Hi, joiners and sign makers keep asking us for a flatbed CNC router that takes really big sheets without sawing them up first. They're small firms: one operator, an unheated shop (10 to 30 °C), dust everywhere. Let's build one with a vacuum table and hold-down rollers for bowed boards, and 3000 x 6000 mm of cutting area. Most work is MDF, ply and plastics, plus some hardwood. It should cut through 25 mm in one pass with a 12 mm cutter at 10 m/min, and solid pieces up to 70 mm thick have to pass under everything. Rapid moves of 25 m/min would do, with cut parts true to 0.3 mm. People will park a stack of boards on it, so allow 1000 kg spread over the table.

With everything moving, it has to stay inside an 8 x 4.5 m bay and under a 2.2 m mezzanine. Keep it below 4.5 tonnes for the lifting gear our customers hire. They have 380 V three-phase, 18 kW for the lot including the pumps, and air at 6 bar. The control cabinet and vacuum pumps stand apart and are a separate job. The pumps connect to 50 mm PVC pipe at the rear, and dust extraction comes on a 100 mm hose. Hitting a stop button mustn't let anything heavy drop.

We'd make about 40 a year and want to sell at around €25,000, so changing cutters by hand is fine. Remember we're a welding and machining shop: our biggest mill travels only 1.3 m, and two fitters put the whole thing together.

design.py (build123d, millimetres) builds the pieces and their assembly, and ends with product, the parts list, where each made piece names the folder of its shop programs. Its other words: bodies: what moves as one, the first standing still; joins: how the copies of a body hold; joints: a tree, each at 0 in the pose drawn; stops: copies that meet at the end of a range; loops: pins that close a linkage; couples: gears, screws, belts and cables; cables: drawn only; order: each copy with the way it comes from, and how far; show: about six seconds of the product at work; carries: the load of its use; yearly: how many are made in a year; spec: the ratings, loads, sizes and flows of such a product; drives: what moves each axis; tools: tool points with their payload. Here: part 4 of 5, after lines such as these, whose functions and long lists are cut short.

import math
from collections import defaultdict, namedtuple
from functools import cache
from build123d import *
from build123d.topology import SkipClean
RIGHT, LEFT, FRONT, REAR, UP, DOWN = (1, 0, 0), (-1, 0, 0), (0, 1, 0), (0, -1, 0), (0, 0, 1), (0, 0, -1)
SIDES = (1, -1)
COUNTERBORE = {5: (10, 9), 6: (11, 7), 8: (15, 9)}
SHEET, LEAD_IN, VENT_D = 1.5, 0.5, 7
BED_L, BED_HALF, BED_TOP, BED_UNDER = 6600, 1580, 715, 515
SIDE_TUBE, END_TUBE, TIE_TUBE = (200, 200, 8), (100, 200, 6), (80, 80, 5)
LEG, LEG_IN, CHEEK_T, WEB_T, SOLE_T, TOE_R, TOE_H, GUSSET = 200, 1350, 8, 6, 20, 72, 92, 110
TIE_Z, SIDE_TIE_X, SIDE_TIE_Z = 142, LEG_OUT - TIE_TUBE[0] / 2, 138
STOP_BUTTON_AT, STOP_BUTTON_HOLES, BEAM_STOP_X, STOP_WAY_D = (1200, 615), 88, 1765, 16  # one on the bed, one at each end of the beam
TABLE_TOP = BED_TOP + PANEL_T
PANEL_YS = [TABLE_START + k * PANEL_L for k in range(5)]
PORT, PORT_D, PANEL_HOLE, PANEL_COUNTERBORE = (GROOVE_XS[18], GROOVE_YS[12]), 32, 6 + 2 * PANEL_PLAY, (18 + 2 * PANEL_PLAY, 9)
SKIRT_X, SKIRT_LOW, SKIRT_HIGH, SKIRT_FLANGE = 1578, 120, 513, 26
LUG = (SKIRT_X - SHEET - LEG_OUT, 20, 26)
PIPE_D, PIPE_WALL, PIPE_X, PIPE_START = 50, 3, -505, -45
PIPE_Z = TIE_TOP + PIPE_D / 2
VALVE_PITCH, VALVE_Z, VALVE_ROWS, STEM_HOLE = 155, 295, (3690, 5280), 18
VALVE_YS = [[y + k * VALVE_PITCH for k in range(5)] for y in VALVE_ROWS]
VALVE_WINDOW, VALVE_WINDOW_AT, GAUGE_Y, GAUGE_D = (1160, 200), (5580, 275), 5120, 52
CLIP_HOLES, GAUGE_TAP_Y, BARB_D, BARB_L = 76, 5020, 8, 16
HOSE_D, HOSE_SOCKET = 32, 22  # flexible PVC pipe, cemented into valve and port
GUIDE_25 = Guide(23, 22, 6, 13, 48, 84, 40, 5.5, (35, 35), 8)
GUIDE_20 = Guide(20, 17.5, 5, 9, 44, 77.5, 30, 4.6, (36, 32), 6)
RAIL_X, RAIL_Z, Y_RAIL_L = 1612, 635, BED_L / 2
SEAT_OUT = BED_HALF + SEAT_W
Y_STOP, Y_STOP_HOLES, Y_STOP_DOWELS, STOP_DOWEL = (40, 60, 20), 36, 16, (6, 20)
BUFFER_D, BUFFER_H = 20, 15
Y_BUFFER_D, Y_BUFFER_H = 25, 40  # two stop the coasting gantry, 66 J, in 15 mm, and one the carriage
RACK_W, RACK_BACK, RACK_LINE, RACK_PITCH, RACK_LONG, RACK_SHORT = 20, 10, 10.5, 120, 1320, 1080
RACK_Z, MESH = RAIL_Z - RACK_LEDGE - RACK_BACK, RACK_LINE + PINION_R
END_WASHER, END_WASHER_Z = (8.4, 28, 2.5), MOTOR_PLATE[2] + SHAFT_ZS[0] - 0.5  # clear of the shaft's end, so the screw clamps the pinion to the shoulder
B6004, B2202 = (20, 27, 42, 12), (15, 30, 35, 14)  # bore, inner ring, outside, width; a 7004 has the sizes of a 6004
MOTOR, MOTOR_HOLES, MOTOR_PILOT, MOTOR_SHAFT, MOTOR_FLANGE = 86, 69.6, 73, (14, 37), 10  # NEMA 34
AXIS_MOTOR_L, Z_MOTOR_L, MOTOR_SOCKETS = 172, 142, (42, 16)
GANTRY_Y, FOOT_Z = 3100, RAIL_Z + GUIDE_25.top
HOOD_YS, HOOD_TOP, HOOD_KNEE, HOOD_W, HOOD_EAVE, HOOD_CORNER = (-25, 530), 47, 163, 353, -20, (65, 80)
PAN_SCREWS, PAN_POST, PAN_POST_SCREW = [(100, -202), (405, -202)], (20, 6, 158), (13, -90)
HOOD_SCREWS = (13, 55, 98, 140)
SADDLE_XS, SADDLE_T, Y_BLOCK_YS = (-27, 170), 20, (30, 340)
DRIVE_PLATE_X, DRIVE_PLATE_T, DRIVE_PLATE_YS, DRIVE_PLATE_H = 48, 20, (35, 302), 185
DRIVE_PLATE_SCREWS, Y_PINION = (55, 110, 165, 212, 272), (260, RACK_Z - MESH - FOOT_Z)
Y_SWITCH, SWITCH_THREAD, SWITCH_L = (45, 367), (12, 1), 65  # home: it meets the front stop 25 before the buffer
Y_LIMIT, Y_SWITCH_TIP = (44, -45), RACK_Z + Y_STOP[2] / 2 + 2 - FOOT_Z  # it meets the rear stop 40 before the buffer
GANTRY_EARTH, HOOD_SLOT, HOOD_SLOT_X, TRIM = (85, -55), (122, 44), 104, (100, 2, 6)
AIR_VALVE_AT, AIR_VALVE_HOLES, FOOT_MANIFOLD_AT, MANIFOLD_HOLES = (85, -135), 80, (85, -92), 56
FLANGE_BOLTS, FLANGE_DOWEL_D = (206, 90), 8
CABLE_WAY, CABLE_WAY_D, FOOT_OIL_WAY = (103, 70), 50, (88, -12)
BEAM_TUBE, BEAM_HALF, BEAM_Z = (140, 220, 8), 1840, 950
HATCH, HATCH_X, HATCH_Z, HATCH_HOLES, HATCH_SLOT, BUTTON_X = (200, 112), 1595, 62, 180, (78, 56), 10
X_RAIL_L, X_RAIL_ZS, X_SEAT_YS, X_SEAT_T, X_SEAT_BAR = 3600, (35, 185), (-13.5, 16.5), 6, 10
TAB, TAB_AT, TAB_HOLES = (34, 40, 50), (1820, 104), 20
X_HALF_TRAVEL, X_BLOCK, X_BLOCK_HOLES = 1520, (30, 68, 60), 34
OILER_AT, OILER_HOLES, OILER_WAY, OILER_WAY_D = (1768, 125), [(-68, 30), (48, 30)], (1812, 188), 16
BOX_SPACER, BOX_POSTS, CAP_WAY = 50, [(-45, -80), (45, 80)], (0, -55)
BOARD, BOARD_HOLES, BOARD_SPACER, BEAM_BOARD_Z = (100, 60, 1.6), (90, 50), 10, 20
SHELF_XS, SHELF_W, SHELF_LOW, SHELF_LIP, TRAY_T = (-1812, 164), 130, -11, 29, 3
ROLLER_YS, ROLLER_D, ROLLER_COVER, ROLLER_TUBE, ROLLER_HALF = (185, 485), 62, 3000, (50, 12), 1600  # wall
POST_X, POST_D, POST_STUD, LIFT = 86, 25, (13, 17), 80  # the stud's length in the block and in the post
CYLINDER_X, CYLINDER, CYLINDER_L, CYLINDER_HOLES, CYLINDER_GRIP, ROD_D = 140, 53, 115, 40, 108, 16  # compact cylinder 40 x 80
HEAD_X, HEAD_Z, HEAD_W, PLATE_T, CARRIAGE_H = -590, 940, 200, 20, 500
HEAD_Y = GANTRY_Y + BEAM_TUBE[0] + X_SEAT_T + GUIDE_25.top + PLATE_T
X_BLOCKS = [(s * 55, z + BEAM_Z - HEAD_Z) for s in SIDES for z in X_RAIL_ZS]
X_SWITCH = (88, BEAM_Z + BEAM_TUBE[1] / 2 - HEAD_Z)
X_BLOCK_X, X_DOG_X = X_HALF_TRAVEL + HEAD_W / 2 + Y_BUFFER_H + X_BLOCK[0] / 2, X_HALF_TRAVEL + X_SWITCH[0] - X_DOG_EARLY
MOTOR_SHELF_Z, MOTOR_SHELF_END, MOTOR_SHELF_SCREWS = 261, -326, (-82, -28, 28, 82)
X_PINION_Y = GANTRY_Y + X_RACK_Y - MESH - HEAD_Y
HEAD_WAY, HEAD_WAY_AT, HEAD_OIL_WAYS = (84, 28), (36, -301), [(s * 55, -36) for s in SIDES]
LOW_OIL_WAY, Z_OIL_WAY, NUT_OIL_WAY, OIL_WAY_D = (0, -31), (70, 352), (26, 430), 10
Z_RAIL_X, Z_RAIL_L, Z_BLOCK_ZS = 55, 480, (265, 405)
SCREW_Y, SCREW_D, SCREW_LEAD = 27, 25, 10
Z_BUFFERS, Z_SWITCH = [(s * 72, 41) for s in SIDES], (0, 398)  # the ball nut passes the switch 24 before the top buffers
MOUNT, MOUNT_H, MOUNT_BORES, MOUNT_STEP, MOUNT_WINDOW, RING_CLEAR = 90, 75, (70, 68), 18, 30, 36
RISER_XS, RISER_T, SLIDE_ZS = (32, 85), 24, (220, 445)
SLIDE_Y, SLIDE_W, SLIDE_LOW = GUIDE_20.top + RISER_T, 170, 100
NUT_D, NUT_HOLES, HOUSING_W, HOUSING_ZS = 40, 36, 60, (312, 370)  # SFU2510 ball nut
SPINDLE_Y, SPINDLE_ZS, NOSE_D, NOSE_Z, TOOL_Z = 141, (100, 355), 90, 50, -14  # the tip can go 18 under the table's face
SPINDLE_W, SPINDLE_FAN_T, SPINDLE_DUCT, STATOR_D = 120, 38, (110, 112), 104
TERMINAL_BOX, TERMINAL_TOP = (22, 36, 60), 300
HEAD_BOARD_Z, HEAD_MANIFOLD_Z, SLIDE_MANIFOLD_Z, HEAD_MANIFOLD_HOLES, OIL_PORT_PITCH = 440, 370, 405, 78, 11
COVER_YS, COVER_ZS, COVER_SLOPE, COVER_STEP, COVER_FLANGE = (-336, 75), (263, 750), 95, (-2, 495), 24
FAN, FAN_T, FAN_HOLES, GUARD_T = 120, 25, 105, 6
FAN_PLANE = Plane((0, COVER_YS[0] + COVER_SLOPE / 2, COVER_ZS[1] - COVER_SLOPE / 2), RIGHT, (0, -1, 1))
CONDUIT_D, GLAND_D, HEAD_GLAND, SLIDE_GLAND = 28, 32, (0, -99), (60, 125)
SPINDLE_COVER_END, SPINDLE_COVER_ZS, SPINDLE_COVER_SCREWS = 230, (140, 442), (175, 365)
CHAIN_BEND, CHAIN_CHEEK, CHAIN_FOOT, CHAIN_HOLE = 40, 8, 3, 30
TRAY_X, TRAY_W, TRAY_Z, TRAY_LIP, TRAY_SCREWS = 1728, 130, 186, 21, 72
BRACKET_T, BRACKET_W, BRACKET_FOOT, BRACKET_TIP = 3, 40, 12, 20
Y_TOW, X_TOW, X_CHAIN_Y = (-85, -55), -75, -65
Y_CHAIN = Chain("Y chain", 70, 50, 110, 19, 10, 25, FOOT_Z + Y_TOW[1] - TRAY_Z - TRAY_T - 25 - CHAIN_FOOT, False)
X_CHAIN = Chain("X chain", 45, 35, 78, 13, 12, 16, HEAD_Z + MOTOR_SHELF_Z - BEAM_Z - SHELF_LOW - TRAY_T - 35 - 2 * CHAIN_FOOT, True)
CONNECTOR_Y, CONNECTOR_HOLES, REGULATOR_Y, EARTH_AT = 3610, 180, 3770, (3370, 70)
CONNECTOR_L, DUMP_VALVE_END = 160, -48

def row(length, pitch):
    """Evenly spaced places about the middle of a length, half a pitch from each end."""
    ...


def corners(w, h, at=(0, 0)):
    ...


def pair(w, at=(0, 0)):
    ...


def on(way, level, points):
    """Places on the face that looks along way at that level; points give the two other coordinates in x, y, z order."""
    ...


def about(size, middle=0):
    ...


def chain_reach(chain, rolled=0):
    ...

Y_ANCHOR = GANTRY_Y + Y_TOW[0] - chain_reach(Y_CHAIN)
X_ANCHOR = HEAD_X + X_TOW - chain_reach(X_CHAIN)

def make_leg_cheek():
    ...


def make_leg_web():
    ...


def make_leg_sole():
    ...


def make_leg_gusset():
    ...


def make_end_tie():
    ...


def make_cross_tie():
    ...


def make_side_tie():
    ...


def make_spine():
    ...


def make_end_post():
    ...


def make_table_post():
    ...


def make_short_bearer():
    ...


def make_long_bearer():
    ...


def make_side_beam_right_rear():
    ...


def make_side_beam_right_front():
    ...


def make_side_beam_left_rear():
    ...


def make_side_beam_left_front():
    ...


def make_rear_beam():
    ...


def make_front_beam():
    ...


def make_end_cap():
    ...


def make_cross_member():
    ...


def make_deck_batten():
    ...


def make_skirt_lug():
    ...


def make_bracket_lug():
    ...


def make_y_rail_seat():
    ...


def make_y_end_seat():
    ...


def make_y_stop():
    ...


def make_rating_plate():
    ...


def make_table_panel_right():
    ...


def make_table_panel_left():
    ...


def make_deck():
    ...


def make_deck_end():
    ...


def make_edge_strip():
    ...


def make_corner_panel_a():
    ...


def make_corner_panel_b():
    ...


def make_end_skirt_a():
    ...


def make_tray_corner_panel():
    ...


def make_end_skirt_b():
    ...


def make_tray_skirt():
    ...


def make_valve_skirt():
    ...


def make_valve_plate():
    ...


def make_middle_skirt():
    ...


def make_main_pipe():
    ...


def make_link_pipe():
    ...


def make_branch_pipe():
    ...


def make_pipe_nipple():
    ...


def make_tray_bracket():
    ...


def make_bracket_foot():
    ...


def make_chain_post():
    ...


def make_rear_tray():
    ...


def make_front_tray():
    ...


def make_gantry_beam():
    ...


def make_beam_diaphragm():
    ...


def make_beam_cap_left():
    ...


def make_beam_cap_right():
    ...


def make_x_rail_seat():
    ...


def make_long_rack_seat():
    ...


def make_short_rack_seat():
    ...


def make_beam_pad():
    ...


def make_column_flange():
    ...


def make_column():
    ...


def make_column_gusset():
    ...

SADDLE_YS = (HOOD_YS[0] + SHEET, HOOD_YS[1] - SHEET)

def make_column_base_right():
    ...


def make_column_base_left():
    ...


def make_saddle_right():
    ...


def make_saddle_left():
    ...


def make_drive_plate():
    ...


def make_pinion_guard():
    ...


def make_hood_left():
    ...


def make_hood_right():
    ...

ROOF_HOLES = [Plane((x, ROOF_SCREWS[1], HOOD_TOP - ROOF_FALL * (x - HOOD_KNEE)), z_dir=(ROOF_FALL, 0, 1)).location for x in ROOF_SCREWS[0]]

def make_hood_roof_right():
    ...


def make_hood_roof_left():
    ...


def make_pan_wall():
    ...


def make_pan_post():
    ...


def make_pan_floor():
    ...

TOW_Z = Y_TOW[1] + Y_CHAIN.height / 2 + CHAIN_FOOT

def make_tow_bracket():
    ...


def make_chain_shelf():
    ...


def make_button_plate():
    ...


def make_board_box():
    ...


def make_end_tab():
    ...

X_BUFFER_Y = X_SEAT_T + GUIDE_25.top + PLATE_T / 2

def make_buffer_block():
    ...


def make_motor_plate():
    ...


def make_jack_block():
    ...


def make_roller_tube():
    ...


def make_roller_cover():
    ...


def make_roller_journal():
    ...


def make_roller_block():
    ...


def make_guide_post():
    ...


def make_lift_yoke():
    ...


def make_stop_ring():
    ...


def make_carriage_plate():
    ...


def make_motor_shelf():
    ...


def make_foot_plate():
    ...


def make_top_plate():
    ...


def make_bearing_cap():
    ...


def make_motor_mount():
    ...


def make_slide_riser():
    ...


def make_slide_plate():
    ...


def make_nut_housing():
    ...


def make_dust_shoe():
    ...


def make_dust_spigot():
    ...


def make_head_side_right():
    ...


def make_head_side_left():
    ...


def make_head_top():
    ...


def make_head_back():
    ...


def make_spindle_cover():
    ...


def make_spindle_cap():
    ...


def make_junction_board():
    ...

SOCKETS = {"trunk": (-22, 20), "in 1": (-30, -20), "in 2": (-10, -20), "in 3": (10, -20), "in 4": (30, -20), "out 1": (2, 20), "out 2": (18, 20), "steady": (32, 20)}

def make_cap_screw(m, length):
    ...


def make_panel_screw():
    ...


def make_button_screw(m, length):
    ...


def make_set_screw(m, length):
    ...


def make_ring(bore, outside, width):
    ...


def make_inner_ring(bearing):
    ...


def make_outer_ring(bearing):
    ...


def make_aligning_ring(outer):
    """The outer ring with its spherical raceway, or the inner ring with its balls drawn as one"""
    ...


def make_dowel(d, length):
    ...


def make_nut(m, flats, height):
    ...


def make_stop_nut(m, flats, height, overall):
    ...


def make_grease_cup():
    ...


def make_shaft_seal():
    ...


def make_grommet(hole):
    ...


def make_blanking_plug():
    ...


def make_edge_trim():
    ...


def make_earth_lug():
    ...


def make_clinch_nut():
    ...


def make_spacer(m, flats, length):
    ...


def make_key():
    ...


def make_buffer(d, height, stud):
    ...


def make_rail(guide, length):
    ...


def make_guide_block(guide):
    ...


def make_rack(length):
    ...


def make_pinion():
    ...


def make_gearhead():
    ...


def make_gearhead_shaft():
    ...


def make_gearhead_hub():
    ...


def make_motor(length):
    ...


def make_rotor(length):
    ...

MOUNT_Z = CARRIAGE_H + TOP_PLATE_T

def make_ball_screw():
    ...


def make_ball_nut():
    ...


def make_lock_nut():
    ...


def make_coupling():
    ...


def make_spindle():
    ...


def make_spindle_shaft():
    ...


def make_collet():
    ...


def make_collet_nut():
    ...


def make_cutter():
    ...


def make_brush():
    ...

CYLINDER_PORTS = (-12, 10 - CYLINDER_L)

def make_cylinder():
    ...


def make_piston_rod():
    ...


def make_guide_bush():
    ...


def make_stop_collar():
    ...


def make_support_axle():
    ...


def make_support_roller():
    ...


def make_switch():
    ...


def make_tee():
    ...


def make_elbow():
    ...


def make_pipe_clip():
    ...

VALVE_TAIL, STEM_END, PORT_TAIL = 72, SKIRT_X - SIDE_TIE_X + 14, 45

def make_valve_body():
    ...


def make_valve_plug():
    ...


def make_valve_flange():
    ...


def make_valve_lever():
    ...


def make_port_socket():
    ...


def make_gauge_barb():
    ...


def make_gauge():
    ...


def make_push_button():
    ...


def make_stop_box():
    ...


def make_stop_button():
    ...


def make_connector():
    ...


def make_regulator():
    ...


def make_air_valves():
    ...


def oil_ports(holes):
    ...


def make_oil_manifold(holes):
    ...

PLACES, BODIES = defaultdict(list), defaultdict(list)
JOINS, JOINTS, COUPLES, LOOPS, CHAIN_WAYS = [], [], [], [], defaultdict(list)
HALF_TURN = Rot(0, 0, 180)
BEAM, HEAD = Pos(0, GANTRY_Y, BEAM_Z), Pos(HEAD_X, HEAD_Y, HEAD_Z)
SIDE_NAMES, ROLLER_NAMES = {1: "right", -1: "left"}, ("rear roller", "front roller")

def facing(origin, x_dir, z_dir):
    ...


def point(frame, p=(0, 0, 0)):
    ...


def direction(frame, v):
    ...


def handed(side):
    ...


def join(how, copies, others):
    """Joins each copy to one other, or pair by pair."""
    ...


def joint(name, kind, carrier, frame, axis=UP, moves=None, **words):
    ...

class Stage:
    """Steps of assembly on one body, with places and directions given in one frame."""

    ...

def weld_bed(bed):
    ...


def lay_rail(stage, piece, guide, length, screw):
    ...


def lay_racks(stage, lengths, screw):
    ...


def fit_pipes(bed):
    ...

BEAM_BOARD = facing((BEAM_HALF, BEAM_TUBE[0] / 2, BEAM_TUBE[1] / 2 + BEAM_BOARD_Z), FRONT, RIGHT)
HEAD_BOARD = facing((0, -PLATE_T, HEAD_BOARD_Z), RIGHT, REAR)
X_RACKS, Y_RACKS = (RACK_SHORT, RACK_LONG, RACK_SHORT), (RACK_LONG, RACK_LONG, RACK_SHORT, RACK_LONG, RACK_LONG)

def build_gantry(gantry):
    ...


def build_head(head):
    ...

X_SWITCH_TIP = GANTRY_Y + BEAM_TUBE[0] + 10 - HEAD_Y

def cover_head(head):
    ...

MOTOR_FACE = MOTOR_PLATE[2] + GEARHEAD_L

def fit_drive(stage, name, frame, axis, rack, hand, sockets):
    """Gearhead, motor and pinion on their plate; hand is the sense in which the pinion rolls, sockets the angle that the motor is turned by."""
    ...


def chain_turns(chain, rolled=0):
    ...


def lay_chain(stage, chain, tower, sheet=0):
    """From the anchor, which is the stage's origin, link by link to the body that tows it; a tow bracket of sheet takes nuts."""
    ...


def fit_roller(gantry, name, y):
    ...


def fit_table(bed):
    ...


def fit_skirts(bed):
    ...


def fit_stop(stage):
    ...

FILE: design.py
def assemble():
    bed = Stage("frame")
    gantry, head = bed.at(body="gantry"), bed.at(HEAD, "carriage")
    joint("Y", "slide", "frame", Pos(RAIL_X, GANTRY_Y + Y_PINION[0], RAIL_Z + GUIDE_25.height / 2), FRONT, "gantry", range=Y_RANGE)
    joint("X", "slide", "gantry", HEAD * Pos(0, -PLATE_T - GUIDE_25.top + GUIDE_25.height / 2, X_BLOCKS[1][1]), RIGHT, "carriage", range=X_RANGE)
    joint("Z", "slide", "carriage", HEAD * Pos(Z_RAIL_X, GUIDE_20.height / 2, sum(Z_BLOCK_ZS) / 2), UP, "slide", range=Z_RANGE)
    joint("spindle", "hinge", "slide", HEAD * Pos(0, SPINDLE_Y, SPINDLE_ZS[0]), DOWN)
    weld_bed(bed)
    for s in SIDES:
        for y in row(BED_L, Y_RAIL_L):
            lay_rail(bed.at(facing((s * RAIL_X, BED_L / 2 + y, RAIL_Z), FRONT, UP)), "Y rail", GUIDE_25, Y_RAIL_L, "Cap screw M6x25")
        lay_racks(bed.at(facing((s * (SEAT_OUT + RACK_W / 2), BED_L / 2, RACK_Z), (0, -s, 0), UP)), Y_RACKS, "Cap screw M6x25")
    fit_pipes(bed)
    fit_table(bed)
    fit_skirts(bed)
    portal, unit = gantry.aside(), head.aside()
    build_gantry(portal)
    bed.mount("gantry", portal, REAR, 3800)
    build_head(unit)
    bed.mount("head", unit, LEFT, 1500)
    beam, (depth, height, _) = gantry.at(BEAM), BEAM_TUBE
    beam.screw("Cap screw M8x12", on(FRONT, depth, pair(2 * X_DOG_X, (0, height / 2))))  # targets of the X switches
    for s in SIDES:
        ends = (Y_STOP[1] / 2, BED_L - Y_STOP[1] / 2)
        for y, end in zip(ends, (1, 2)):
            dowels = bed.put("Dowel 6x20", on((s, 0, 0), s * (SEAT_OUT - STOP_DOWEL[1] / 2), pair(Y_STOP_DOWELS, (y, RACK_Z))), (s, 0, 0))
            join("press", dowels, [f"Y end seat-{end + 2 * SIDES.index(s)}"])
        bed.put("Y stop", [Pos(s * SEAT_OUT, y, RACK_Z) * handed(s) for y in ends], (s, 0, 0))
        bed.screw("Cap screw M8x45", on((s, 0, 0), s * (SEAT_OUT + Y_STOP[0] - COUNTERBORE[8][1]), [q for y in ends for q in pair(Y_STOP_HOLES, (y, RACK_Z))]))
        fit_stop(beam.at(facing((s * BEAM_STOP_X, depth, height / 2), RIGHT, FRONT)))
        beam.put("Buffer block", Pos(s * X_BLOCK_X, depth, height / 2), FRONT)
        beam.screw("Y buffer", on((-s, 0, 0), s * (X_BLOCK_X - X_BLOCK[0] / 2), [(depth + X_BUFFER_Y, height / 2)]))
    beam.screw("Cap screw M8x70", on(FRONT, depth + X_BLOCK[1] - COUNTERBORE[8][1], corners(2 * X_BLOCK_X, X_BLOCK_HOLES, (0, height / 2))))
    beam.put("End tab", [Pos(s * TAB_AT[0], TAB_AT[1], height) for s in SIDES], UP)
    beam.screw("Cap screw M6x50", on(UP, height + TAB[2] - COUNTERBORE[6][1], corners(2 * TAB_AT[0], TAB_HOLES, (0, TAB_AT[1]))))
    for k, s in enumerate(SIDES, 1):
        frame = facing((s * (RAIL_X + DRIVE_PLATE_X + DRIVE_PLATE_T / 2), GANTRY_Y + Y_PINION[0], FOOT_Z + Y_PINION[1]), (0, s, 0), (s, 0, 0))
        fit_drive(gantry, f"Y {SIDE_NAMES[s]}", frame, "Y", f"Short rack-{k}", s, -90 * s)
    fit_drive(head, "X", Pos(0, X_PINION_Y, MOTOR_SHELF_Z + PLATE_T), "X", f"Long rack-{len(PLACES['Long rack'])}", 1, 0)
    for name, y in zip(ROLLER_NAMES, ROLLER_YS):
        fit_roller(gantry, name, y)
    lay_chain(beam.at(facing((X_ANCHOR, X_CHAIN_Y, X_CHAIN_Z - BEAM_Z), RIGHT, REAR)), X_CHAIN, "carriage")
    cover_head(head)
    for s in SIDES:
        side, foot = SIDE_NAMES[s], gantry.at(Pos(s * RAIL_X, GANTRY_Y, FOOT_Z))
        turn = Location() if s > 0 else Pos(0, sum(HOOD_YS)) * HALF_TURN
        hood, pan, here = foot.aside(), foot.aside(turn), foot.at(turn)
        wall = hood.put(f"Hood {side}", turn)
        join("weld", hood.put(f"Hood roof {side}", way=UP), wall)
        shell, floor = hood.at(turn), pan.put("Pan floor")
        join("press", shell.nut("Clinch nut", on(LEFT, HOOD_W - SHEET, PAN_SCREWS)), wall)
        posts = [Pos(PAN_POST_SCREW[0], y + e * PAN_POST[1] / 2) for e, y in zip(SIDES, SADDLE_YS)]
        join("weld", pan.put("Pan post", posts, UP) + pan.put("Pan wall", way=UP), floor)
        shell.mount(f"{side} pan", pan, DOWN, 180)
        shell.screw("Button screw M4x8", on(RIGHT, HOOD_W + SHEET, PAN_SCREWS))
        for way, y in zip((REAR, FRONT), HOOD_YS):
            shell.screw("Button screw M5x10", on(way, y, [PAN_POST_SCREW]))
        if s > 0:
            hood.screw("Button screw M4x8", ROOF_HOLES)
            hood.nut("Stop nut M4", [p * Pos(0, 0, -SHEET) * Rot(180, 0, 0) for p in ROOF_HOLES])
            join("glue", hood.put("Edge trim", Pos(HOOD_SLOT_X, HOOD_YS[0], Y_TOW[1] - HOOD_SLOT[1] / 2), path=[(0, 0, 12), (0, -30, 0)]), wall)
        here.mount(f"{side} hood", hood, RIGHT, 400)
        rear = on(REAR, HOOD_YS[0], [(x, SADDLE_T / 2) for x in HOOD_SCREWS[::3]])
        if s > 0:
            here.put("Tow bracket", way=REAR)
            rear[1:] = on(REAR, HOOD_YS[0] - BRACKET_T, [(x, SADDLE_T / 2) for x in HOOD_SCREWS[1:]])
        here.screw("Button screw M5x12", rear)
        here.screw("Button screw M5x12", on(FRONT, HOOD_YS[1], [(x, SADDLE_T / 2) for x in HOOD_SCREWS[::3]]))
    limit = gantry.at(Pos(RAIL_X, GANTRY_Y, FOOT_Z))
    limit.put("Proximity switch", Pos(*Y_LIMIT, Y_SWITCH_TIP), UP)
    limit.put("Switch nut", on(UP, TOW_Z + BRACKET_T, [Y_LIMIT]), UP)
    limit.nut("Switch nut", on(DOWN, TOW_Z, [Y_LIMIT]))
    lay_chain(bed.at(facing((TRAY_X, Y_ANCHOR, Y_CHAIN_Z), FRONT, RIGHT)), Y_CHAIN, "gantry", BRACKET_T)
    return bed.steps


Y_RANGE = [Y_STOP[1] + Y_BUFFER_H - GANTRY_Y - DRIVE_PLATE_YS[0], BED_L - Y_STOP[1] - Y_BUFFER_H - GANTRY_Y - DRIVE_PLATE_YS[1]]
X_RANGE = [-X_HALF_TRAVEL - HEAD_X, X_HALF_TRAVEL - HEAD_X]
Z_RANGE = [BUFFER_H - SLIDE_ZS[0], CARRIAGE_H - BUFFER_H - SLIDE_ZS[1]]
Y_CHAIN_Z = TRAY_Z + TRAY_T + CHAIN_FOOT + Y_CHAIN.height / 2
X_CHAIN_Z = BEAM_Z + SHELF_LOW + TRAY_T + CHAIN_FOOT + X_CHAIN.height / 2


# ---------------------------------------------------------------- leads, tubes and hoses

# The spindle is fed by single chain-rated cores, so that the X chain bends no lead tighter than nine diameters
CORES = ("spindle U", "spindle V", "spindle W", "spindle earth")
LEAD_D = {**dict.fromkeys(CORES, 6), "air": 8, "Y left power": 8, "X power": 8, "Z power": 8, "Y right power": 8, "beam trunk": 6, "head trunk": 6,
          "Y left encoder": 6, "X encoder": 6, "Z encoder": 6, "Y right encoder": 6, "earth": 6, "stop": 6, "thermal": 4, "oil": 4}
# Power and signals lie in two layers of each chain. Their shelves, and the combs in the end brackets that each lead is tied to, are left off
X_CHAIN_LAYERS = {7: ("X power", *CORES, "Z power"), -7: ("oil", "head trunk", "thermal", "X encoder", "Z encoder")}
Y_CHAIN_LAYERS = {9: ("earth", "Y left power", "X power", *CORES, "Z power", "Y right power"),
                  -9: ("stop", "beam trunk", "head trunk", "thermal", "Y left encoder", "X encoder", "Z encoder", "Y right encoder", "air")}
THIN, AIR_TUBE, BEND_RATIO = 4, 6, 3.2


def ring(radius, names, start=0):
    return {name: (radius * math.cos((k + start) * math.tau / len(names)), radius * math.sin((k + start) * math.tau / len(names))) for k, name in enumerate(names)}


# Places in the bundle that climbs a column, and in the conduit
BUNDLE = {**ring(4.5, CORES), **ring(12, ("Y left power", "X power", "Z power", "beam trunk", "head trunk", "switch")),
          **ring(20, ("Y left encoder", "X encoder", "Z encoder", "thermal", "oil", "stop", "limit", "tube 0", "tube 1", "tube 2", "tube 3"))}
IN_CONDUIT = ring(8, (*CORES, "thermal", "fan", "oil"), -1.5)


def run(body, d, points, frame=Location()):
    """A lead that runs straight from point to point and rounds each corner."""
    points = [Vector(point(frame, p)) for p in points]
    ways = [(b - a).normalized() for a, b in zip(points, points[1:])]
    through = [(points[0], ways[0])]
    for p, a, b in zip(points[1:], ways, ways[1:]):
        reach = max(BEND_RATIO * d * math.tan(math.radians(a.get_angle(b)) / 2), 1)
        through += [(p - a * reach, a), (p + b * reach, b)]
    return [[body, [round(v, 1) for v in p], [round(v, 3) for v in way]] for p, way in through + [(points[-1], ways[-1])]]


def lane(chain, leads, name):
    """How far a lead lies from the middle of its chain; the spare width is shared out."""
    spare = (chain.width - 2 * CHAIN_CHEEK - sum(LEAD_D[n] for n in leads)) / (len(leads) + 1)
    widths = [LEAD_D[n] + spare for n in leads]
    k = leads.index(name)
    return sum(widths[:k]) + (widths[k] - sum(widths)) / 2


def y_lane(name):
    return next((lane(Y_CHAIN, leads, name), layer) for layer, leads in Y_CHAIN_LAYERS.items() if name in leads)


def x_lane(name):
    return next((lane(X_CHAIN, leads, name), layer) for layer, leads in X_CHAIN_LAYERS.items() if name in leads)


def in_chain(chain, offset, layer=0):
    return [[body, point(frame, (0, layer, offset)), direction(frame, RIGHT)] for body, frame in CHAIN_WAYS[chain.name]]


def in_column(s, name, z):
    """From that height up a column and into the beam."""
    dx, dy = BUNDLE[name]
    return [(s * (RAIL_X + CABLE_WAY[0] + dx), GANTRY_Y + CABLE_WAY[1] + dy, level) for level in (z, BEAM_Z + HATCH_Z + dx)]


def into_socket(board, name, out=32):
    return [point(board, (*SOCKETS[name], BOARD_SPACER + z)) for z in (out, BOARD[2])]


def into_box(name, y):
    """From inside the beam through its end cap to a socket of the board there."""
    socket, z = into_socket(BEAM * BEAM_BOARD, name), BEAM_Z + BEAM_TUBE[1] / 2 + CAP_WAY[1]
    return [(BEAM_HALF - 50, GANTRY_Y + BEAM_TUBE[0] / 2 + y, z), (socket[0][0], GANTRY_Y + BEAM_TUBE[0] / 2 + y, z), *socket]


def to_gantry(name, onward, start=()):
    """From the connector through the Y chain into the right hood."""
    d, (offset, layer) = LEAD_D[name], y_lane(name)
    x, low, z = TRAY_X + offset, Y_CHAIN_Z - layer, FOOT_Z + Y_TOW[1] + layer
    return (run("frame", d, [*(start or [(x, CONNECTOR_Y - CONNECTOR_L / 2, low)]), (x, Y_ANCHOR + 30, low)]) + in_chain(Y_CHAIN, offset, layer)
            + run("gantry", d, [(x, GANTRY_Y + Y_TOW[0] + 30, z), (x, GANTRY_Y + HOOD_YS[0] + 16, z), *onward]))


def to_x_chain(name):
    """Along the beam and out through the slot in its middle."""
    (dz, dy), (offset, layer) = BUNDLE[name], x_lane(name)
    y, z = GANTRY_Y + X_CHAIN_Y - offset, BEAM_Z + HATCH_Z + dz
    return [(-dy, GANTRY_Y + CABLE_WAY[1] + dy, z), (-dy, y, z), (X_ANCHOR + 80, y, X_CHAIN_Z - layer), (X_ANCHOR + 25, y, X_CHAIN_Z - layer)]


def to_head(name, height, onward):
    """Through the X chain and up through the motor shelf."""
    offset, layer = x_lane(name)
    y, z, hole = GANTRY_Y + X_CHAIN_Y - HEAD_Y - offset, X_CHAIN_Z + X_CHAIN.rise - HEAD_Z + layer, (HEAD_WAY_AT[0] - offset, HEAD_WAY_AT[1] + layer)
    way = [(X_TOW + 25, y, z), (X_TOW + 55, y, z), (*hole, z), (*hole, height), *onward]
    return in_chain(X_CHAIN, offset, layer) + run("carriage", LEAD_D[name], way, HEAD)


def conduit(dx=0, dy=0):
    (x0, y0), (x1, y1), top = HEAD_GLAND, SLIDE_GLAND, COVER_ZS[1]
    way = [("carriage", (x0, y0, top + 10), UP), ("carriage", (x0, y0, top + 50), UP), ("carriage", (62, 65, top + 218), (0.33, 0.94, 0)),
           ("carriage", (110, 222, top + 95), DOWN), ("carriage", (62, 150, top - 120), (-0.15, -0.25, -0.96)), ("slide", (x1, y1, SPINDLE_COVER_ZS[1] + 40), DOWN),
           ("slide", (x1, y1, SPINDLE_COVER_ZS[1] + 10), DOWN)]
    return [[body, point(HEAD, Vector(p) + Vector(dx, 0) + Vector(RIGHT).cross(Vector(heading)) * dy), list(heading)] for body, p, heading in way]

def lay_leads():
    leads, entry = [], FOOT_Z + Y_TOW[1]

    def lead(d, through, finish="black rubber"):
        leads.append({"d": d, "finish": finish, "through": through})

    def to_carriage(name, height, onward):
        return to_gantry(name, in_column(1, name, entry) + to_x_chain(name)) + to_head(name, height, onward)

    def under_gland(name, z):
        dx, dy = IN_CONDUIT[name]
        return [(HEAD_GLAND[0] + dx, HEAD_GLAND[1] - dy, level) for level in (z + dy, 700)]

    def to_slide(name, d, onward):
        dx, dy = IN_CONDUIT[name]
        return conduit(dx, dy) + run("slide", d, [*((SLIDE_GLAND[0] + dx, SLIDE_GLAND[1] + dy, SPINDLE_COVER_ZS[1] - down) for down in (5, 25)), *onward], HEAD)

    def to_terminal(name, d, out):
        x, y = SPINDLE_W / 2 + out, SLIDE_GLAND[1] + 1.5 * IN_CONDUIT[name][1]
        return to_slide(name, d, [(x, y, SPINDLE_ZS[1] + SPINDLE_FAN_T), (x, y, TERMINAL_TOP)])

    socket_out = MOTOR / 2 + 12
    for kind, back, finish in zip(("power", "encoder"), MOTOR_SOCKETS, ("#c8432b plastic", "#3f8f3a plastic")):
        d, z = LEAD_D[f"X {kind}"], FOOT_Z + Y_PINION[1]
        for s in SIDES:
            name, x = f"Y {SIDE_NAMES[s]} {kind}", s * (RAIL_X + DRIVE_PLATE_X + DRIVE_PLATE_T / 2 + MOTOR_FACE + AXIS_MOTOR_L - back)
            across = [] if s > 0 else in_column(1, name, entry) + in_column(-1, name, z)[::-1]
            lead(d, to_gantry(name, [*across, (x, GANTRY_Y + 140, z), (x, GANTRY_Y + Y_PINION[0] - socket_out, z)]), finish)
        y, z = X_PINION_Y - socket_out, MOTOR_SHELF_Z + PLATE_T + MOTOR_FACE + AXIS_MOTOR_L - back
        lead(d, to_carriage(f"X {kind}", z, [(0, y - 35, z), (0, y, z)]), finish)
        z = MOUNT_Z + MOUNT_H + Z_MOTOR_L - back
        lead(d, to_carriage(f"Z {kind}", 550, [(86, -150, z), (86, SCREW_Y, z), (socket_out, SCREW_Y, z)]), finish)
    for name in CORES:
        lead(LEAD_D[name], to_carriage(name, 600, under_gland(name, 600)) + to_terminal(name, LEAD_D[name], 4 + IN_CONDUIT[name][0]))
    lead(THIN, to_carriage("thermal", 640, under_gland("thermal", 640)) + to_terminal("thermal", THIN, 17))
    lead(CONDUIT_D, conduit(), "black plastic")
    lead(LEAD_D["head trunk"], to_carriage("head trunk", 580, [(SOCKETS["trunk"][0], -62, 580), *into_socket(HEAD_BOARD, "trunk")]))
    lead(LEAD_D["beam trunk"], to_gantry("beam trunk", in_column(1, "beam trunk", entry) + into_box("trunk", -16)))

    def in_head(socket, way, beyond=()):
        lead(THIN, run("carriage", THIN, into_socket(HEAD_BOARD, socket)[::-1] + way, HEAD) + list(beyond))

    for socket, x in (("in 1", -X_SWITCH[0]), ("in 4", X_SWITCH[0])):
        in_head(socket, [(x, -50, HEAD_MANIFOLD_Z), (x, 24, HEAD_MANIFOLD_Z), (x, 24, X_SWITCH[1]), (x, X_SWITCH_TIP + SWITCH_L, X_SWITCH[1])])
    x, z = Z_SWITCH
    in_head("in 2", [(x, -SWITCH_L - 15, z + 32), (x, -SWITCH_L - 15, z), (x, 1 - SWITCH_L, z)])
    in_head("out 1", [(SOCKETS["out 1"][0], -62, 590), *under_gland("fan", 640)], to_slide("fan", THIN, [(FAN / 2 - 5, SLIDE_GLAND[1] - 15, SPINDLE_ZS[1] + SPINDLE_FAN_T)]))
    in_head("out 2", [(18, -62, 680), (18, SCREW_Y - MOTOR / 2, 680)])
    in_head("steady", [(32, -70, 590), point(FAN_PLANE.location, (0, 0, -120)), point(FAN_PLANE.location, (0, 0, -SHEET - FAN_T))])

    def in_gantry(way, d=THIN, finish="black rubber"):
        lead(d, run("gantry", d, way), finish)

    def at_foot(s, x, y, z):
        return (s * (RAIL_X + x), GANTRY_Y + y, FOOT_Z + z)

    (x, y), top = Y_SWITCH, Y_SWITCH_TIP + SWITCH_L
    for s, socket in zip(SIDES, ("in 1", "in 2")):
        way = [(x, y, top), (x, y, top + 14), (190, y - 10, top + 4), (195, 130, top), (170, 100, -35)]
        in_gantry([*(at_foot(s, *p) for p in way), *in_column(s, "switch", FOOT_Z - 35), *into_box(socket, -5 - 4 * s)])
    x, y = Y_LIMIT
    way = [(x, y, top), (x, y, top + 14), (x + 10, y - 28, top + 14), (x + 10, y - 28, -37), (x + 10, 5, -37)]
    in_gantry([*(at_foot(1, *p) for p in way), *in_column(1, "limit", FOOT_Z - 37), *into_box("in 4", 12)])
    y, z = GANTRY_Y + BEAM_TUBE[0], BEAM_Z + BEAM_TUBE[1] / 2
    lead(LEAD_D["stop"], to_gantry("stop", [*in_column(1, "stop", entry), (BEAM_STOP_X + 4, y - 50, z), (BEAM_STOP_X + 4, y, z)]))
    in_gantry([(BEAM_STOP_X - 4, y, z), (BEAM_STOP_X - 4, y - 45, z), (-BEAM_STOP_X, y - 45, z), (-BEAM_STOP_X, y, z)], LEAD_D["stop"])
    x, z = HATCH_X + BUTTON_X, BEAM_Z + HATCH_Z
    in_gantry([(x, GANTRY_Y + 34, z), (x, GANTRY_Y + 48, z), (x + 30, GANTRY_Y + 48, z + 45), *into_box("in 3", 4)])
    hole, pump = (OILER_WAY[0], GANTRY_Y, BEAM_Z + OILER_WAY[1]), (OILER_AT[0] + 28, GANTRY_Y - 40, BEAM_Z + OILER_WAY[1])
    in_gantry([pump, (hole[0] + 3, pump[1], hole[2] + 3), (hole[0] + 3, hole[1] + 60, hole[2] + 3), (hole[0] - 60, hole[1] + 80, z + 20), *into_box("steady", 9)])
    # Oil tubes and air tubes that start together part at push-in tees, which are left off
    # The oiler feeds all twelve guide blocks and the ball nut; the racks are greased by hand.
    oil = [(hole[0], GANTRY_Y - 25, BEAM_Z + OILER_AT[1]), (hole[0] - 2, GANTRY_Y - 25, hole[2] - 2), (hole[0] - 2, GANTRY_Y + 80, hole[2] - 2)]
    face = DRIVE_PLATE_X + DRIVE_PLATE_T / 2
    for s in SIDES:
        (y, z), (way_y, way_z) = FOOT_MANIFOLD_AT, FOOT_OIL_WAY
        in_gantry([*oil, *([] if s > 0 else in_column(1, "oil", 0)[1:]), *in_column(s, "oil", FOOT_Z - 30)[::-1], at_foot(s, face + 50, y - 16, z), at_foot(s, face + 22, y - 16, z)], finish="white plastic")
        for k, end in ((-1, Y_BLOCK_YS[0] + GUIDE_25.block_l / 2), (1, Y_BLOCK_YS[1] - GUIDE_25.block_l / 2)):
            in_gantry([at_foot(s, face + 22, y + 5.5 * k, z), at_foot(s, face + 40, y + 5.5 * k, z), at_foot(s, face + 18, way_y + 2 * k, way_z), at_foot(s, 0, way_y + 2 * k, way_z), at_foot(s, 0, end, way_z)], finish="white plastic")
    (feed, *outlets, inlet), nipple, z = oil_ports(HEAD_MANIFOLD_HOLES), -PLATE_T - 22, HEAD_MANIFOLD_Z
    lead(THIN, run("gantry", THIN, [*oil, in_column(1, "oil", 0)[1], *to_x_chain("oil")])
         + to_head("oil", 330, [(70, -285, z), (70, -74, z), (inlet, -74, z), (inlet, nipple, z)]), "white plastic")

    def oil_line(body, way, beyond=()):
        lead(THIN, run(body, THIN, way, HEAD) + list(beyond), "white plastic")

    lower, upper = (level + GUIDE_25.block_w / 2 for _, level in X_BLOCKS[:2])
    for s, (x, y) in zip(SIDES, HEAD_OIL_WAYS):
        near, far, down = s * outlets[2], s * outlets[3], (2.2 * s, LOW_OIL_WAY[1])
        oil_line("carriage", [(far, nipple, z), (far, nipple - 18, z), (x, y, z - 55), (x, y, upper)])
        oil_line("carriage", [(near, nipple, z), (near, nipple - 18, z), (*down, z - 70), (*down, lower + 70), (x, LOW_OIL_WAY[1], lower + 25), (x, LOW_OIL_WAY[1], lower)])
    front, high, (way_x, way_z) = SLIDE_Y + PLATE_T + 22, SLIDE_MANIFOLD_Z, Z_OIL_WAY
    oil_line("carriage", [(feed, nipple, z), (feed, -76, z), (feed, -76, 590), *under_gland("oil", 650)], to_slide("oil", THIN, [(inlet, front + 24, high), (inlet, front, high)]))
    for port, x, k in ((feed, -way_x, 0), (outlets[0], -way_x, 1), (outlets[2], way_x, 1), (outlets[3], way_x, 0)):
        y, x, end = front + 14 + 4 * k, x + 4.4 * (k - 0.5), Z_BLOCK_ZS[k] + (0.5 - k) * GUIDE_20.block_l
        oil_line("slide", [(port, front, high), (port, y, high), (x, y, high), (x, y, way_z), (x, 15, way_z), (x, 15, end)])
    port, (x, z) = outlets[1], NUT_OIL_WAY
    oil_line("slide", [(port, front, high), (port, front + 14, high), (x, front + 14, z), (x, SCREW_Y, z), (x, SCREW_Y, HOUSING_ZS[1] + 12)])

    offset, layer = y_lane("air")
    (y, z), valves, x = AIR_VALVE_AT, face + 48, TRAY_X + offset
    supply = [(TRAY_X, REGULATOR_Y + DUMP_VALVE_END, TRAY_Z + 88), (TRAY_X, CONNECTOR_Y - 100, TRAY_Z + 88), (x, CONNECTOR_Y - 170, Y_CHAIN_Z - layer)]
    lead(LEAD_D["air"], to_gantry("air", [at_foot(1, valves + 60, y - 26, z + 11), at_foot(1, valves, y - 26, z + 11)], supply), "blue plastic")
    for socket, dz in (("out 1", 11), ("out 2", -11)):
        in_gantry([at_foot(1, valves, y - 14, z + dz), at_foot(1, valves + 25, y - 14, z + dz), *in_column(1, "switch", FOOT_Z - 35), *into_box(socket, 16)])
    for k, (roller_y, port_z) in enumerate((roller_y, port_z) for roller_y in ROLLER_YS for port_z in CYLINDER_PORTS):
        outlet = [at_foot(1, valves + out, y + 8 + 14 * (k % 2), z + 11 - 22 * (k // 2)) for out in (0, 45)]
        level, x = max(port_z, -160) if k % 2 == 0 else -160, 205 + 7 * k
        for s in SIDES:
            across = [] if s > 0 else in_column(1, f"tube {k}", FOOT_Z - 40) + in_column(-1, f"tube {k}", FOOT_Z - 50)[::-1]
            way = [at_foot(s, x, 130, level), at_foot(s, x, roller_y, level), *([at_foot(s, x, roller_y, port_z)] if k % 2 else [])]
            in_gantry([*outlet, *across, *way, at_foot(s, CYLINDER_X + CYLINDER / 2 + 14, roller_y, port_z)], AIR_TUBE, "blue plastic")

    (x, z), low = STOP_BUTTON_AT, SIDE_TIE_Z - TIE_TUBE[1] / 2 - 5
    lead(6, run("frame", 6, [(x, BED_L + 22, z - 35), (x, BED_L + 22, BED_UNDER - 10), (x, BED_L - 120, BED_UNDER - 10), (LEG_IN - 4, BED_L - 120, BED_UNDER - 10), (LEG_IN - 4, BED_L - 120, low),
                             (LEG_IN - 4, CONNECTOR_Y, low), (SKIRT_X + 10, CONNECTOR_Y, low), (SKIRT_X + 10, CONNECTOR_Y, Y_CHAIN_Z), (TRAY_X - 56, CONNECTOR_Y, Y_CHAIN_Z)]))
    for x in about(30, TRAY_X):  # pressure switch and dump valve
        lead(THIN, run("frame", THIN, [(x, REGULATOR_Y + DUMP_VALVE_END, TRAY_Z + 72), (x, CONNECTOR_Y + CONNECTOR_L / 2, TRAY_Z + 50)]))
    (x, y), z = (LEG_IN - LUG[0] - 3.8, CONNECTOR_Y - 20), EARTH_AT[1]
    lead(6, run("frame", 6, [(x, EARTH_AT[0] + 24, z), (x, y, z), (SKIRT_X + 10, y, z), (SKIRT_X + 10, y, Y_CHAIN_Z), (TRAY_X - 56, y, Y_CHAIN_Z)]), "#8fb52a plastic")  # earth
    y, z = GANTRY_EARTH
    lead(LEAD_D["earth"], to_gantry("earth", [at_foot(1, face + 3.8, y - back, z) for back in (40, 24)]), "#8fb52a plastic")
    lead(AIR_TUBE, run("frame", AIR_TUBE, [(SHEET + 40 - SKIRT_X, GAUGE_Y, VALVE_Z), (-LEG_IN, GAUGE_Y, VALVE_Z), (PIPE_X - 150, GAUGE_TAP_Y, PIPE_Z),
                                           (PIPE_X - PIPE_D / 2 - 4, GAUGE_TAP_Y, PIPE_Z)]), "blue plastic")
    ports = [(s * PORT[0], y + PORT[1]) for y in PANEL_YS for s in (-1, 1)]
    for k, (valve_y, (x, y)) in enumerate(zip(VALVE_YS[0] + VALVE_YS[1], ports)):
        track, z = -1250 + 36 * k, BED_UNDER + 10 + 36 * (k % 2)
        middle = [(track, valve_y, VALVE_Z + 180), (track, y, z)] if abs(y - valve_y) > 300 else []
        way = [(-SIDE_TIE_X, valve_y, VALVE_Z + VALVE_TAIL - HOSE_SOCKET), (-SIDE_TIE_X, valve_y, VALVE_Z + 180), *middle, (x, y, z), (x, y, BED_TOP - PORT_TAIL + HOSE_SOCKET)]
        lead(HOSE_D, run("frame", HOSE_D, way), "#303236 plastic")
    return leads


def cut_a_door():
    steps, turns = [], 0

    def move(seconds, **values):
        nonlocal turns
        turns += 720 * seconds
        steps.append({"move": {**values, "spindle": round(turns)}, "seconds": seconds, "steady": True})

    def travel(axis, chain, back):
        count = 4 * chain.rolling
        for k in range(1, count + 1):
            rolled = chain.rolling * (1 - k / count if back else k / count)
            way = chain_reach(chain, rolled) - chain_reach(chain)
            links = {f"{chain.name} {i}": round(a - b, 3) for i, (a, b) in enumerate(zip(chain_turns(chain, rolled)[1:-1], chain_turns(chain)[1:]), 2)}
            rollers = {name: round(-math.degrees(2 * way / ROLLER_D), 1) for name in ROLLER_NAMES if axis == "Y"}
            move(round(1.2 / count, 3), **{axis: round(way, 3)}, **links, **rollers)

    steps.append({"move": {"Z": Z_RANGE[1], **{f"{name} lift": LIFT for name in ROLLER_NAMES}, "zone valve 1": 90, "zone valve 2": 90}, "seconds": 0.6})
    move(0.9, Z=TABLE_TOP + 6 - HEAD_Z - TOOL_Z, **{f"{name} lift": 0 for name in ROLLER_NAMES})
    for back in (False, True):
        travel("X", X_CHAIN, back)
        travel("Y", Y_CHAIN, back)
    move(0.7, Z=0)
    return steps


def copies(name, piece):
    return [place * piece for place in PLACES[name]]


def made(name, material, finish, **words):
    return {name: {"folder": name.lower().replace(" ", "_"), "material": material, "finish": finish, **words}}


def fine_threads(thread, places, depth):
    return [{"male": False, "d": thread[0], "pitch": thread[1], "from": point(at), "to": point(at, (0, 0, -depth))} for at in places]


def threads(male, d, pitch, start, end, places=((0, 0),)):
    return [{"male": male, "d": d, "pitch": pitch, "from": [*at, start], "to": [*at, end]} for at in places]


ORDER = assemble()

if __name__ == "__main__":
    assembly = Compound(children=[
        *copies("Leg cheek", make_leg_cheek()),  # Leg cheek
        *copies("Leg web", make_leg_web()),  # Leg web
        *copies("Leg sole", make_leg_sole()),  # Leg sole
        *copies("Leg gusset", make_leg_gusset()),  # Leg gusset
        *copies("End tie", make_end_tie()),  # End tie
        *copies("Cross tie", make_cross_tie()),  # Cross tie
        *copies("Side tie", make_side_tie()),  # Side tie
        *copies("Spine", make_spine()),  # Spine
        *copies("End post", make_end_post()),  # End post
        *copies("Table post", make_table_post()),  # Table post
        *copies("Short bearer", make_short_bearer()),  # Short bearer
        *copies("Long bearer", make_long_bearer()),  # Long bearer
        *copies("Side beam right rear", make_side_beam_right_rear()),  # Side beam right rear
        *copies("Side beam right front", make_side_beam_right_front()),  # Side beam right front
        *copies("Side beam left rear", make_side_beam_left_rear()),  # Side beam left rear
        *copies("Side beam left front", make_side_beam_left_front()),  # Side beam left front
        *copies("Rear beam", make_rear_beam()),  # Rear beam
        *copies("Front beam", make_front_beam()),  # Front beam
        *copies("End cap", make_end_cap()),  # End cap
        *copies("Cross member", make_cross_member()),  # Cross member
        *copies("Deck batten", make_deck_batten()),  # Deck batten
        *copies("Skirt lug", make_skirt_lug()),  # Skirt lug
        *copies("Bracket lug", make_bracket_lug()),  # Bracket lug
        *copies("Y rail seat", make_y_rail_seat()),  # Y rail seat
        *copies("Y end seat", make_y_end_seat()),  # Y end seat
        *copies("Gantry beam", make_gantry_beam()),  # Gantry beam
        *copies("Beam diaphragm", make_beam_diaphragm()),  # Beam diaphragm
        *copies("Beam cap left", make_beam_cap_left()),  # Beam cap left
        *copies("Beam cap right", make_beam_cap_right()),  # Beam cap right
        *copies("X rail seat", make_x_rail_seat()),  # X rail seat
        *copies("Long rack seat", make_long_rack_seat()),  # Long rack seat
        *copies("Short rack seat", make_short_rack_seat()),  # Short rack seat
        *copies("Beam pad", make_beam_pad()),  # Beam pad
        *copies("Column flange", make_column_flange()),  # Column flange
        *copies("Column", make_column()),  # Column
        *copies("Column gusset", make_column_gusset()),  # Column gusset
        *copies("Column base right", make_column_base_right()),  # Column base right
        *copies("Column base left", make_column_base_left()),  # Column base left
        *copies("Saddle right", make_saddle_right()),  # Saddle right
        *copies("Saddle left", make_saddle_left()),  # Saddle left
        *copies("Drive plate", make_drive_plate()),  # Drive plate
        *copies("Corner panel A", make_corner_panel_a()),  # Corner panel A
        *copies("Corner panel B", make_corner_panel_b()),  # Corner panel B
        *copies("Tray corner panel", make_tray_corner_panel()),  # Tray corner panel
        *copies("Pan wall", make_pan_wall()),  # Pan wall
        *copies("Pan floor", make_pan_floor()),  # Pan floor
        *copies("Pan post", make_pan_post()),  # Pan post
        *copies("End skirt A", make_end_skirt_a()),  # End skirt A
        *copies("End skirt B", make_end_skirt_b()),  # End skirt B
        *copies("Tray skirt", make_tray_skirt()),  # Tray skirt
        *copies("Valve plate", make_valve_plate()),  # Valve plate
        *copies("Middle skirt", make_middle_skirt()),  # Middle skirt
        *copies("Valve skirt", make_valve_skirt()),  # Valve skirt
        *copies("Hood right", make_hood_right()),  # Hood right
        *copies("Hood left", make_hood_left()),  # Hood left
        *copies("Hood roof right", make_hood_roof_right()),  # Hood roof right
        *copies("Hood roof left", make_hood_roof_left()),  # Hood roof left
        *copies("Board box", make_board_box()),  # Board box
        *copies("Head side right", make_head_side_right()),  # Head side right
        *copies("Head side left", make_head_side_left()),  # Head side left
        *copies("Head top", make_head_top()),  # Head top
        *copies("Head back", make_head_back()),  # Head back
        *copies("Spindle cover", make_spindle_cover()),  # Spindle cover
        *copies("Spindle cap", make_spindle_cap()),  # Spindle cap
        *copies("Deck", make_deck()),  # Deck
        *copies("Deck end", make_deck_end()),  # Deck end
        *copies("Tray bracket", make_tray_bracket()),  # Tray bracket
        *copies("Bracket foot", make_bracket_foot()),  # Bracket foot
        *copies("Rear tray", make_rear_tray()),  # Rear tray
        *copies("Front tray", make_front_tray()),  # Front tray
        *copies("Chain post", make_chain_post()),  # Chain post
        *copies("Tow bracket", make_tow_bracket()),  # Tow bracket
        *copies("Chain shelf", make_chain_shelf()),  # Chain shelf
        *copies("Button plate", make_button_plate()),  # Button plate
        *copies("Bearing cap", make_bearing_cap()),  # Bearing cap
        *copies("Jack block", make_jack_block()),  # Jack block
        *copies("Lift yoke", make_lift_yoke()),  # Lift yoke
        *copies("Stop ring", make_stop_ring()),  # Stop ring
        *copies("Pinion guard", make_pinion_guard()),  # Pinion guard
        *copies("Y stop", make_y_stop()),  # Y stop
        *copies("End tab", make_end_tab()),  # End tab
        *copies("Buffer block", make_buffer_block()),  # Buffer block
        *copies("Motor plate", make_motor_plate()),  # Motor plate
        *copies("Roller block", make_roller_block()),  # Roller block
        *copies("Motor mount", make_motor_mount()),  # Motor mount
        *copies("Nut housing", make_nut_housing()),  # Nut housing
        *copies("Dust shoe", make_dust_shoe()),  # Dust shoe
        *copies("Dust spigot", make_dust_spigot()),  # Dust spigot
        *copies("Carriage plate", make_carriage_plate()),  # Carriage plate
        *copies("Motor shelf", make_motor_shelf()),  # Motor shelf
        *copies("Foot plate", make_foot_plate()),  # Foot plate
        *copies("Top plate", make_top_plate()),  # Top plate
        *copies("Slide riser", make_slide_riser()),  # Slide riser
        *copies("Slide plate", make_slide_plate()),  # Slide plate
        *copies("Rating plate", make_rating_plate()),  # Rating plate
        *copies("Edge strip", make_edge_strip()),  # Edge strip
        *copies("Table panel right", make_table_panel_right()),  # Table panel right
        *copies("Table panel left", make_table_panel_left()),  # Table panel left
        *copies("Main pipe", make_main_pipe()),  # Main pipe
        *copies("Link pipe", make_link_pipe()),  # Link pipe
        *copies("Branch pipe", make_branch_pipe()),  # Branch pipe
        *copies("Pipe nipple", make_pipe_nipple()),  # Pipe nipple
        *copies("Guide post", make_guide_post()),  # Guide post
        *copies("Roller tube", make_roller_tube()),  # Roller tube
        *copies("Roller journal", make_roller_journal()),  # Roller journal
        *copies("Roller cover", make_roller_cover()),  # Roller cover
        *copies("Junction board", make_junction_board()),  # Junction board
        *copies("Cap screw M4x40", make_cap_screw(4, 40)),  # Cap screw M4x40
        *copies("Cap screw M4x45", make_cap_screw(4, 45)),  # Cap screw M4x45
        *copies("Cap screw M5x16", make_cap_screw(5, 16)),  # Cap screw M5x16
        *copies("Cap screw M5x20", make_cap_screw(5, 20)),  # Cap screw M5x20
        *copies("Cap screw M5x25", make_cap_screw(5, 25)),  # Cap screw M5x25
        *copies("Cap screw M5x40", make_cap_screw(5, 40)),  # Cap screw M5x40
        *copies("Cap screw M6x16", make_cap_screw(6, 16)),  # Cap screw M6x16
        *copies("Cap screw M6x20", make_cap_screw(6, 20)),  # Cap screw M6x20
        *copies("Cap screw M6x25", make_cap_screw(6, 25)),  # Cap screw M6x25
        *copies("Cap screw M6x30", make_cap_screw(6, 30)),  # Cap screw M6x30
        *copies("Cap screw M6x50", make_cap_screw(6, 50)),  # Cap screw M6x50
        *copies("Cap screw M6x100", make_cap_screw(6, 100)),  # Cap screw M6x100
        *copies("Cap screw M8x12", make_cap_screw(8, 12)),  # Cap screw M8x12
        *copies("Cap screw M8x20", make_cap_screw(8, 20)),  # Cap screw M8x20
        *copies("Cap screw M8x25", make_cap_screw(8, 25)),  # Cap screw M8x25
        *copies("Cap screw M8x30", make_cap_screw(8, 30)),  # Cap screw M8x30
        *copies("Cap screw M8x35", make_cap_screw(8, 35)),  # Cap screw M8x35
        *copies("Cap screw M8x45", make_cap_screw(8, 45)),  # Cap screw M8x45
        *copies("Cap screw M8x70", make_cap_screw(8, 70)),  # Cap screw M8x70
        *copies("Cap screw M10x25", make_cap_screw(10, 25)),  # Cap screw M10x25
        *copies("Cap screw M10x35", make_cap_screw(10, 35)),  # Cap screw M10x35
        *copies("Cap screw M12x35", make_cap_screw(12, 35)),  # Cap screw M12x35
        *copies("Cylinder bolt M5x120", make_cap_screw(5, 120)),  # Cylinder bolt M5x120
        *copies("Button screw M3x6", make_button_screw(3, 6)),  # Button screw M3x6
        *copies("Button screw M4x8", make_button_screw(4, 8)),  # Button screw M4x8
        *copies("Button screw M4x12", make_button_screw(4, 12)),  # Button screw M4x12
        *copies("Button screw M5x10", make_button_screw(5, 10)),  # Button screw M5x10
        *copies("Button screw M5x12", make_button_screw(5, 12)),  # Button screw M5x12
        *copies("Button screw M5x16", make_button_screw(5, 16)),  # Button screw M5x16
        *copies("Button screw M6x12", make_button_screw(6, 12)),  # Button screw M6x12
        *copies("Set screw M10x30", make_set_screw(10, sum(POST_STUD))),  # Set screw M10x30
        *copies("Stop nut M4", make_stop_nut(4, 7, 3.2, 5)),  # Stop nut M4
        *copies("Stop nut M5", make_stop_nut(5, 8, 4.7, 6.2)),  # Stop nut M5
        *copies("Switch nut", make_nut(12, 18, 6)),  # Switch nut
        *copies("Clinch nut", make_clinch_nut()),  # Clinch nut
        *copies("Washer M8", make_ring(8.4, 16, 1.6)),  # Washer M8
        *copies("End washer", make_ring(*END_WASHER)),  # End washer
        *copies("Dowel 6x20", make_dowel(*STOP_DOWEL)),  # Dowel 6x20
        *copies("Dowel 8x24", make_dowel(FLANGE_DOWEL_D, 24)),  # Dowel 8x24
        *copies("Bearing 6004 inner", make_inner_ring(B6004)),  # Bearing 6004 inner
        *copies("Bearing 6004 outer", make_outer_ring(B6004)),  # Bearing 6004 outer
        *copies("Bearing 7004 inner", make_inner_ring(B6004)),  # Bearing 7004 inner
        *copies("Bearing 7004 outer", make_outer_ring(B6004)),  # Bearing 7004 outer
        *copies("Bearing 2202 inner", make_aligning_ring(False)),  # Bearing 2202 inner
        *copies("Bearing 2202 outer", make_aligning_ring(True)),  # Bearing 2202 outer
        *copies("Shaft seal", make_shaft_seal()),  # Shaft seal
        *copies("Grease cup", make_grease_cup()),  # Grease cup
        *copies("Grommet 50", make_grommet(CABLE_WAY_D)),  # Grommet 50
        *copies("Grommet 16", make_grommet(OILER_WAY_D)),  # Grommet 16
        *copies("Blanking plug", make_blanking_plug()),  # Blanking plug
        *copies("Edge trim", make_edge_trim()),  # Edge trim
        *copies("Panel screw", make_panel_screw()),  # Panel screw
        *copies("Earth lug", make_earth_lug()),  # Earth lug
        *copies("Key", make_key()),  # Key
        *copies("Board spacer", make_spacer(3, 5.5, BOARD_SPACER)),  # Board spacer
        *copies("Box spacer", make_spacer(5, 8, BOX_SPACER)),  # Box spacer
        *copies("Buffer", make_buffer(BUFFER_D, BUFFER_H, 6)),  # Buffer
        *copies("Y buffer", make_buffer(Y_BUFFER_D, Y_BUFFER_H, 8)),  # Y buffer
        *copies("Y rail", make_rail(GUIDE_25, Y_RAIL_L)),  # Y rail
        *copies("X rail", make_rail(GUIDE_25, X_RAIL_L)),  # X rail
        *copies("Z rail", make_rail(GUIDE_20, Z_RAIL_L)),  # Z rail
        *copies("Guide block 25", make_guide_block(GUIDE_25)),  # Guide block 25
        *copies("Guide block 20", make_guide_block(GUIDE_20)),  # Guide block 20
        *copies("Long rack", make_rack(RACK_LONG)),  # Long rack
        *copies("Short rack", make_rack(RACK_SHORT)),  # Short rack
        *copies("Pinion", make_pinion()),  # Pinion
        *copies("Gearhead", make_gearhead()),  # Gearhead
        *copies("Gearhead shaft", make_gearhead_shaft()),  # Gearhead shaft
        *copies("Gearhead hub", make_gearhead_hub()),  # Gearhead hub
        *copies("Axis motor", make_motor(AXIS_MOTOR_L)),  # Axis motor
        *copies("Axis rotor", make_rotor(AXIS_MOTOR_L)),  # Axis rotor
        *copies("Z motor", make_motor(Z_MOTOR_L)),  # Z motor
        *copies("Z rotor", make_rotor(Z_MOTOR_L)),  # Z rotor
        *copies("Ball screw", make_ball_screw()),  # Ball screw
        *copies("Ball nut", make_ball_nut()),  # Ball nut
        *copies("Lock nut", make_lock_nut()),  # Lock nut
        *copies("Coupling", make_coupling()),  # Coupling
        *copies("Spindle", make_spindle()),  # Spindle
        *copies("Spindle shaft", make_spindle_shaft()),  # Spindle shaft
        *copies("Cutter", make_cutter()),  # Cutter
        *copies("Collet", make_collet()),  # Collet
        *copies("Collet nut", make_collet_nut()),  # Collet nut
        *copies("Brush", make_brush()),  # Brush
        *copies("Air cylinder", make_cylinder()),  # Air cylinder
        *copies("Piston rod", make_piston_rod()),  # Piston rod
        *copies("Guide bush", make_guide_bush()),  # Guide bush
        *copies("Stop collar", make_stop_collar()),  # Stop collar

        *copies("Support axle", make_support_axle()),  # Support axle
        *copies("Support roller", make_support_roller()),  # Support roller
        *copies("Proximity switch", make_switch()),  # Proximity switch
        *copies("Pipe tee", make_tee()),  # Pipe tee
        *copies("Pipe elbow", make_elbow()),  # Pipe elbow
        *copies("Port socket", make_port_socket()),  # Port socket
        *copies("Gauge barb", make_gauge_barb()),  # Gauge barb
        *copies("Pipe clip", make_pipe_clip()),  # Pipe clip
        *copies("Valve body", make_valve_body()),  # Valve body
        *copies("Valve plug", make_valve_plug()),  # Valve plug
        *copies("Valve flange", make_valve_flange()),  # Valve flange
        *copies("Valve lever", make_valve_lever()),  # Valve lever
        *copies("Vacuum gauge", make_gauge()),  # Vacuum gauge
        *copies("Gauge nut", make_ring(GAUGE_D, 62, 8)),  # Gauge nut
        *copies("Roller button", make_push_button()),  # Roller button
        *copies("Button nut", make_ring(22, 29, 6)),  # Button nut
        *copies("Stop box", make_stop_box()),  # Stop box
        *copies("Stop button", make_stop_button()),  # Stop button
        *copies("Connector", make_connector()),  # Connector
        *copies("Air regulator", make_regulator()),  # Air regulator
        *copies("Air valves", make_air_valves()),  # Air valves
        *copies("Oil manifold", make_oil_manifold(MANIFOLD_HOLES)),  # Oil manifold
        *copies("Head manifold", make_oil_manifold(HEAD_MANIFOLD_HOLES)),  # Head manifold
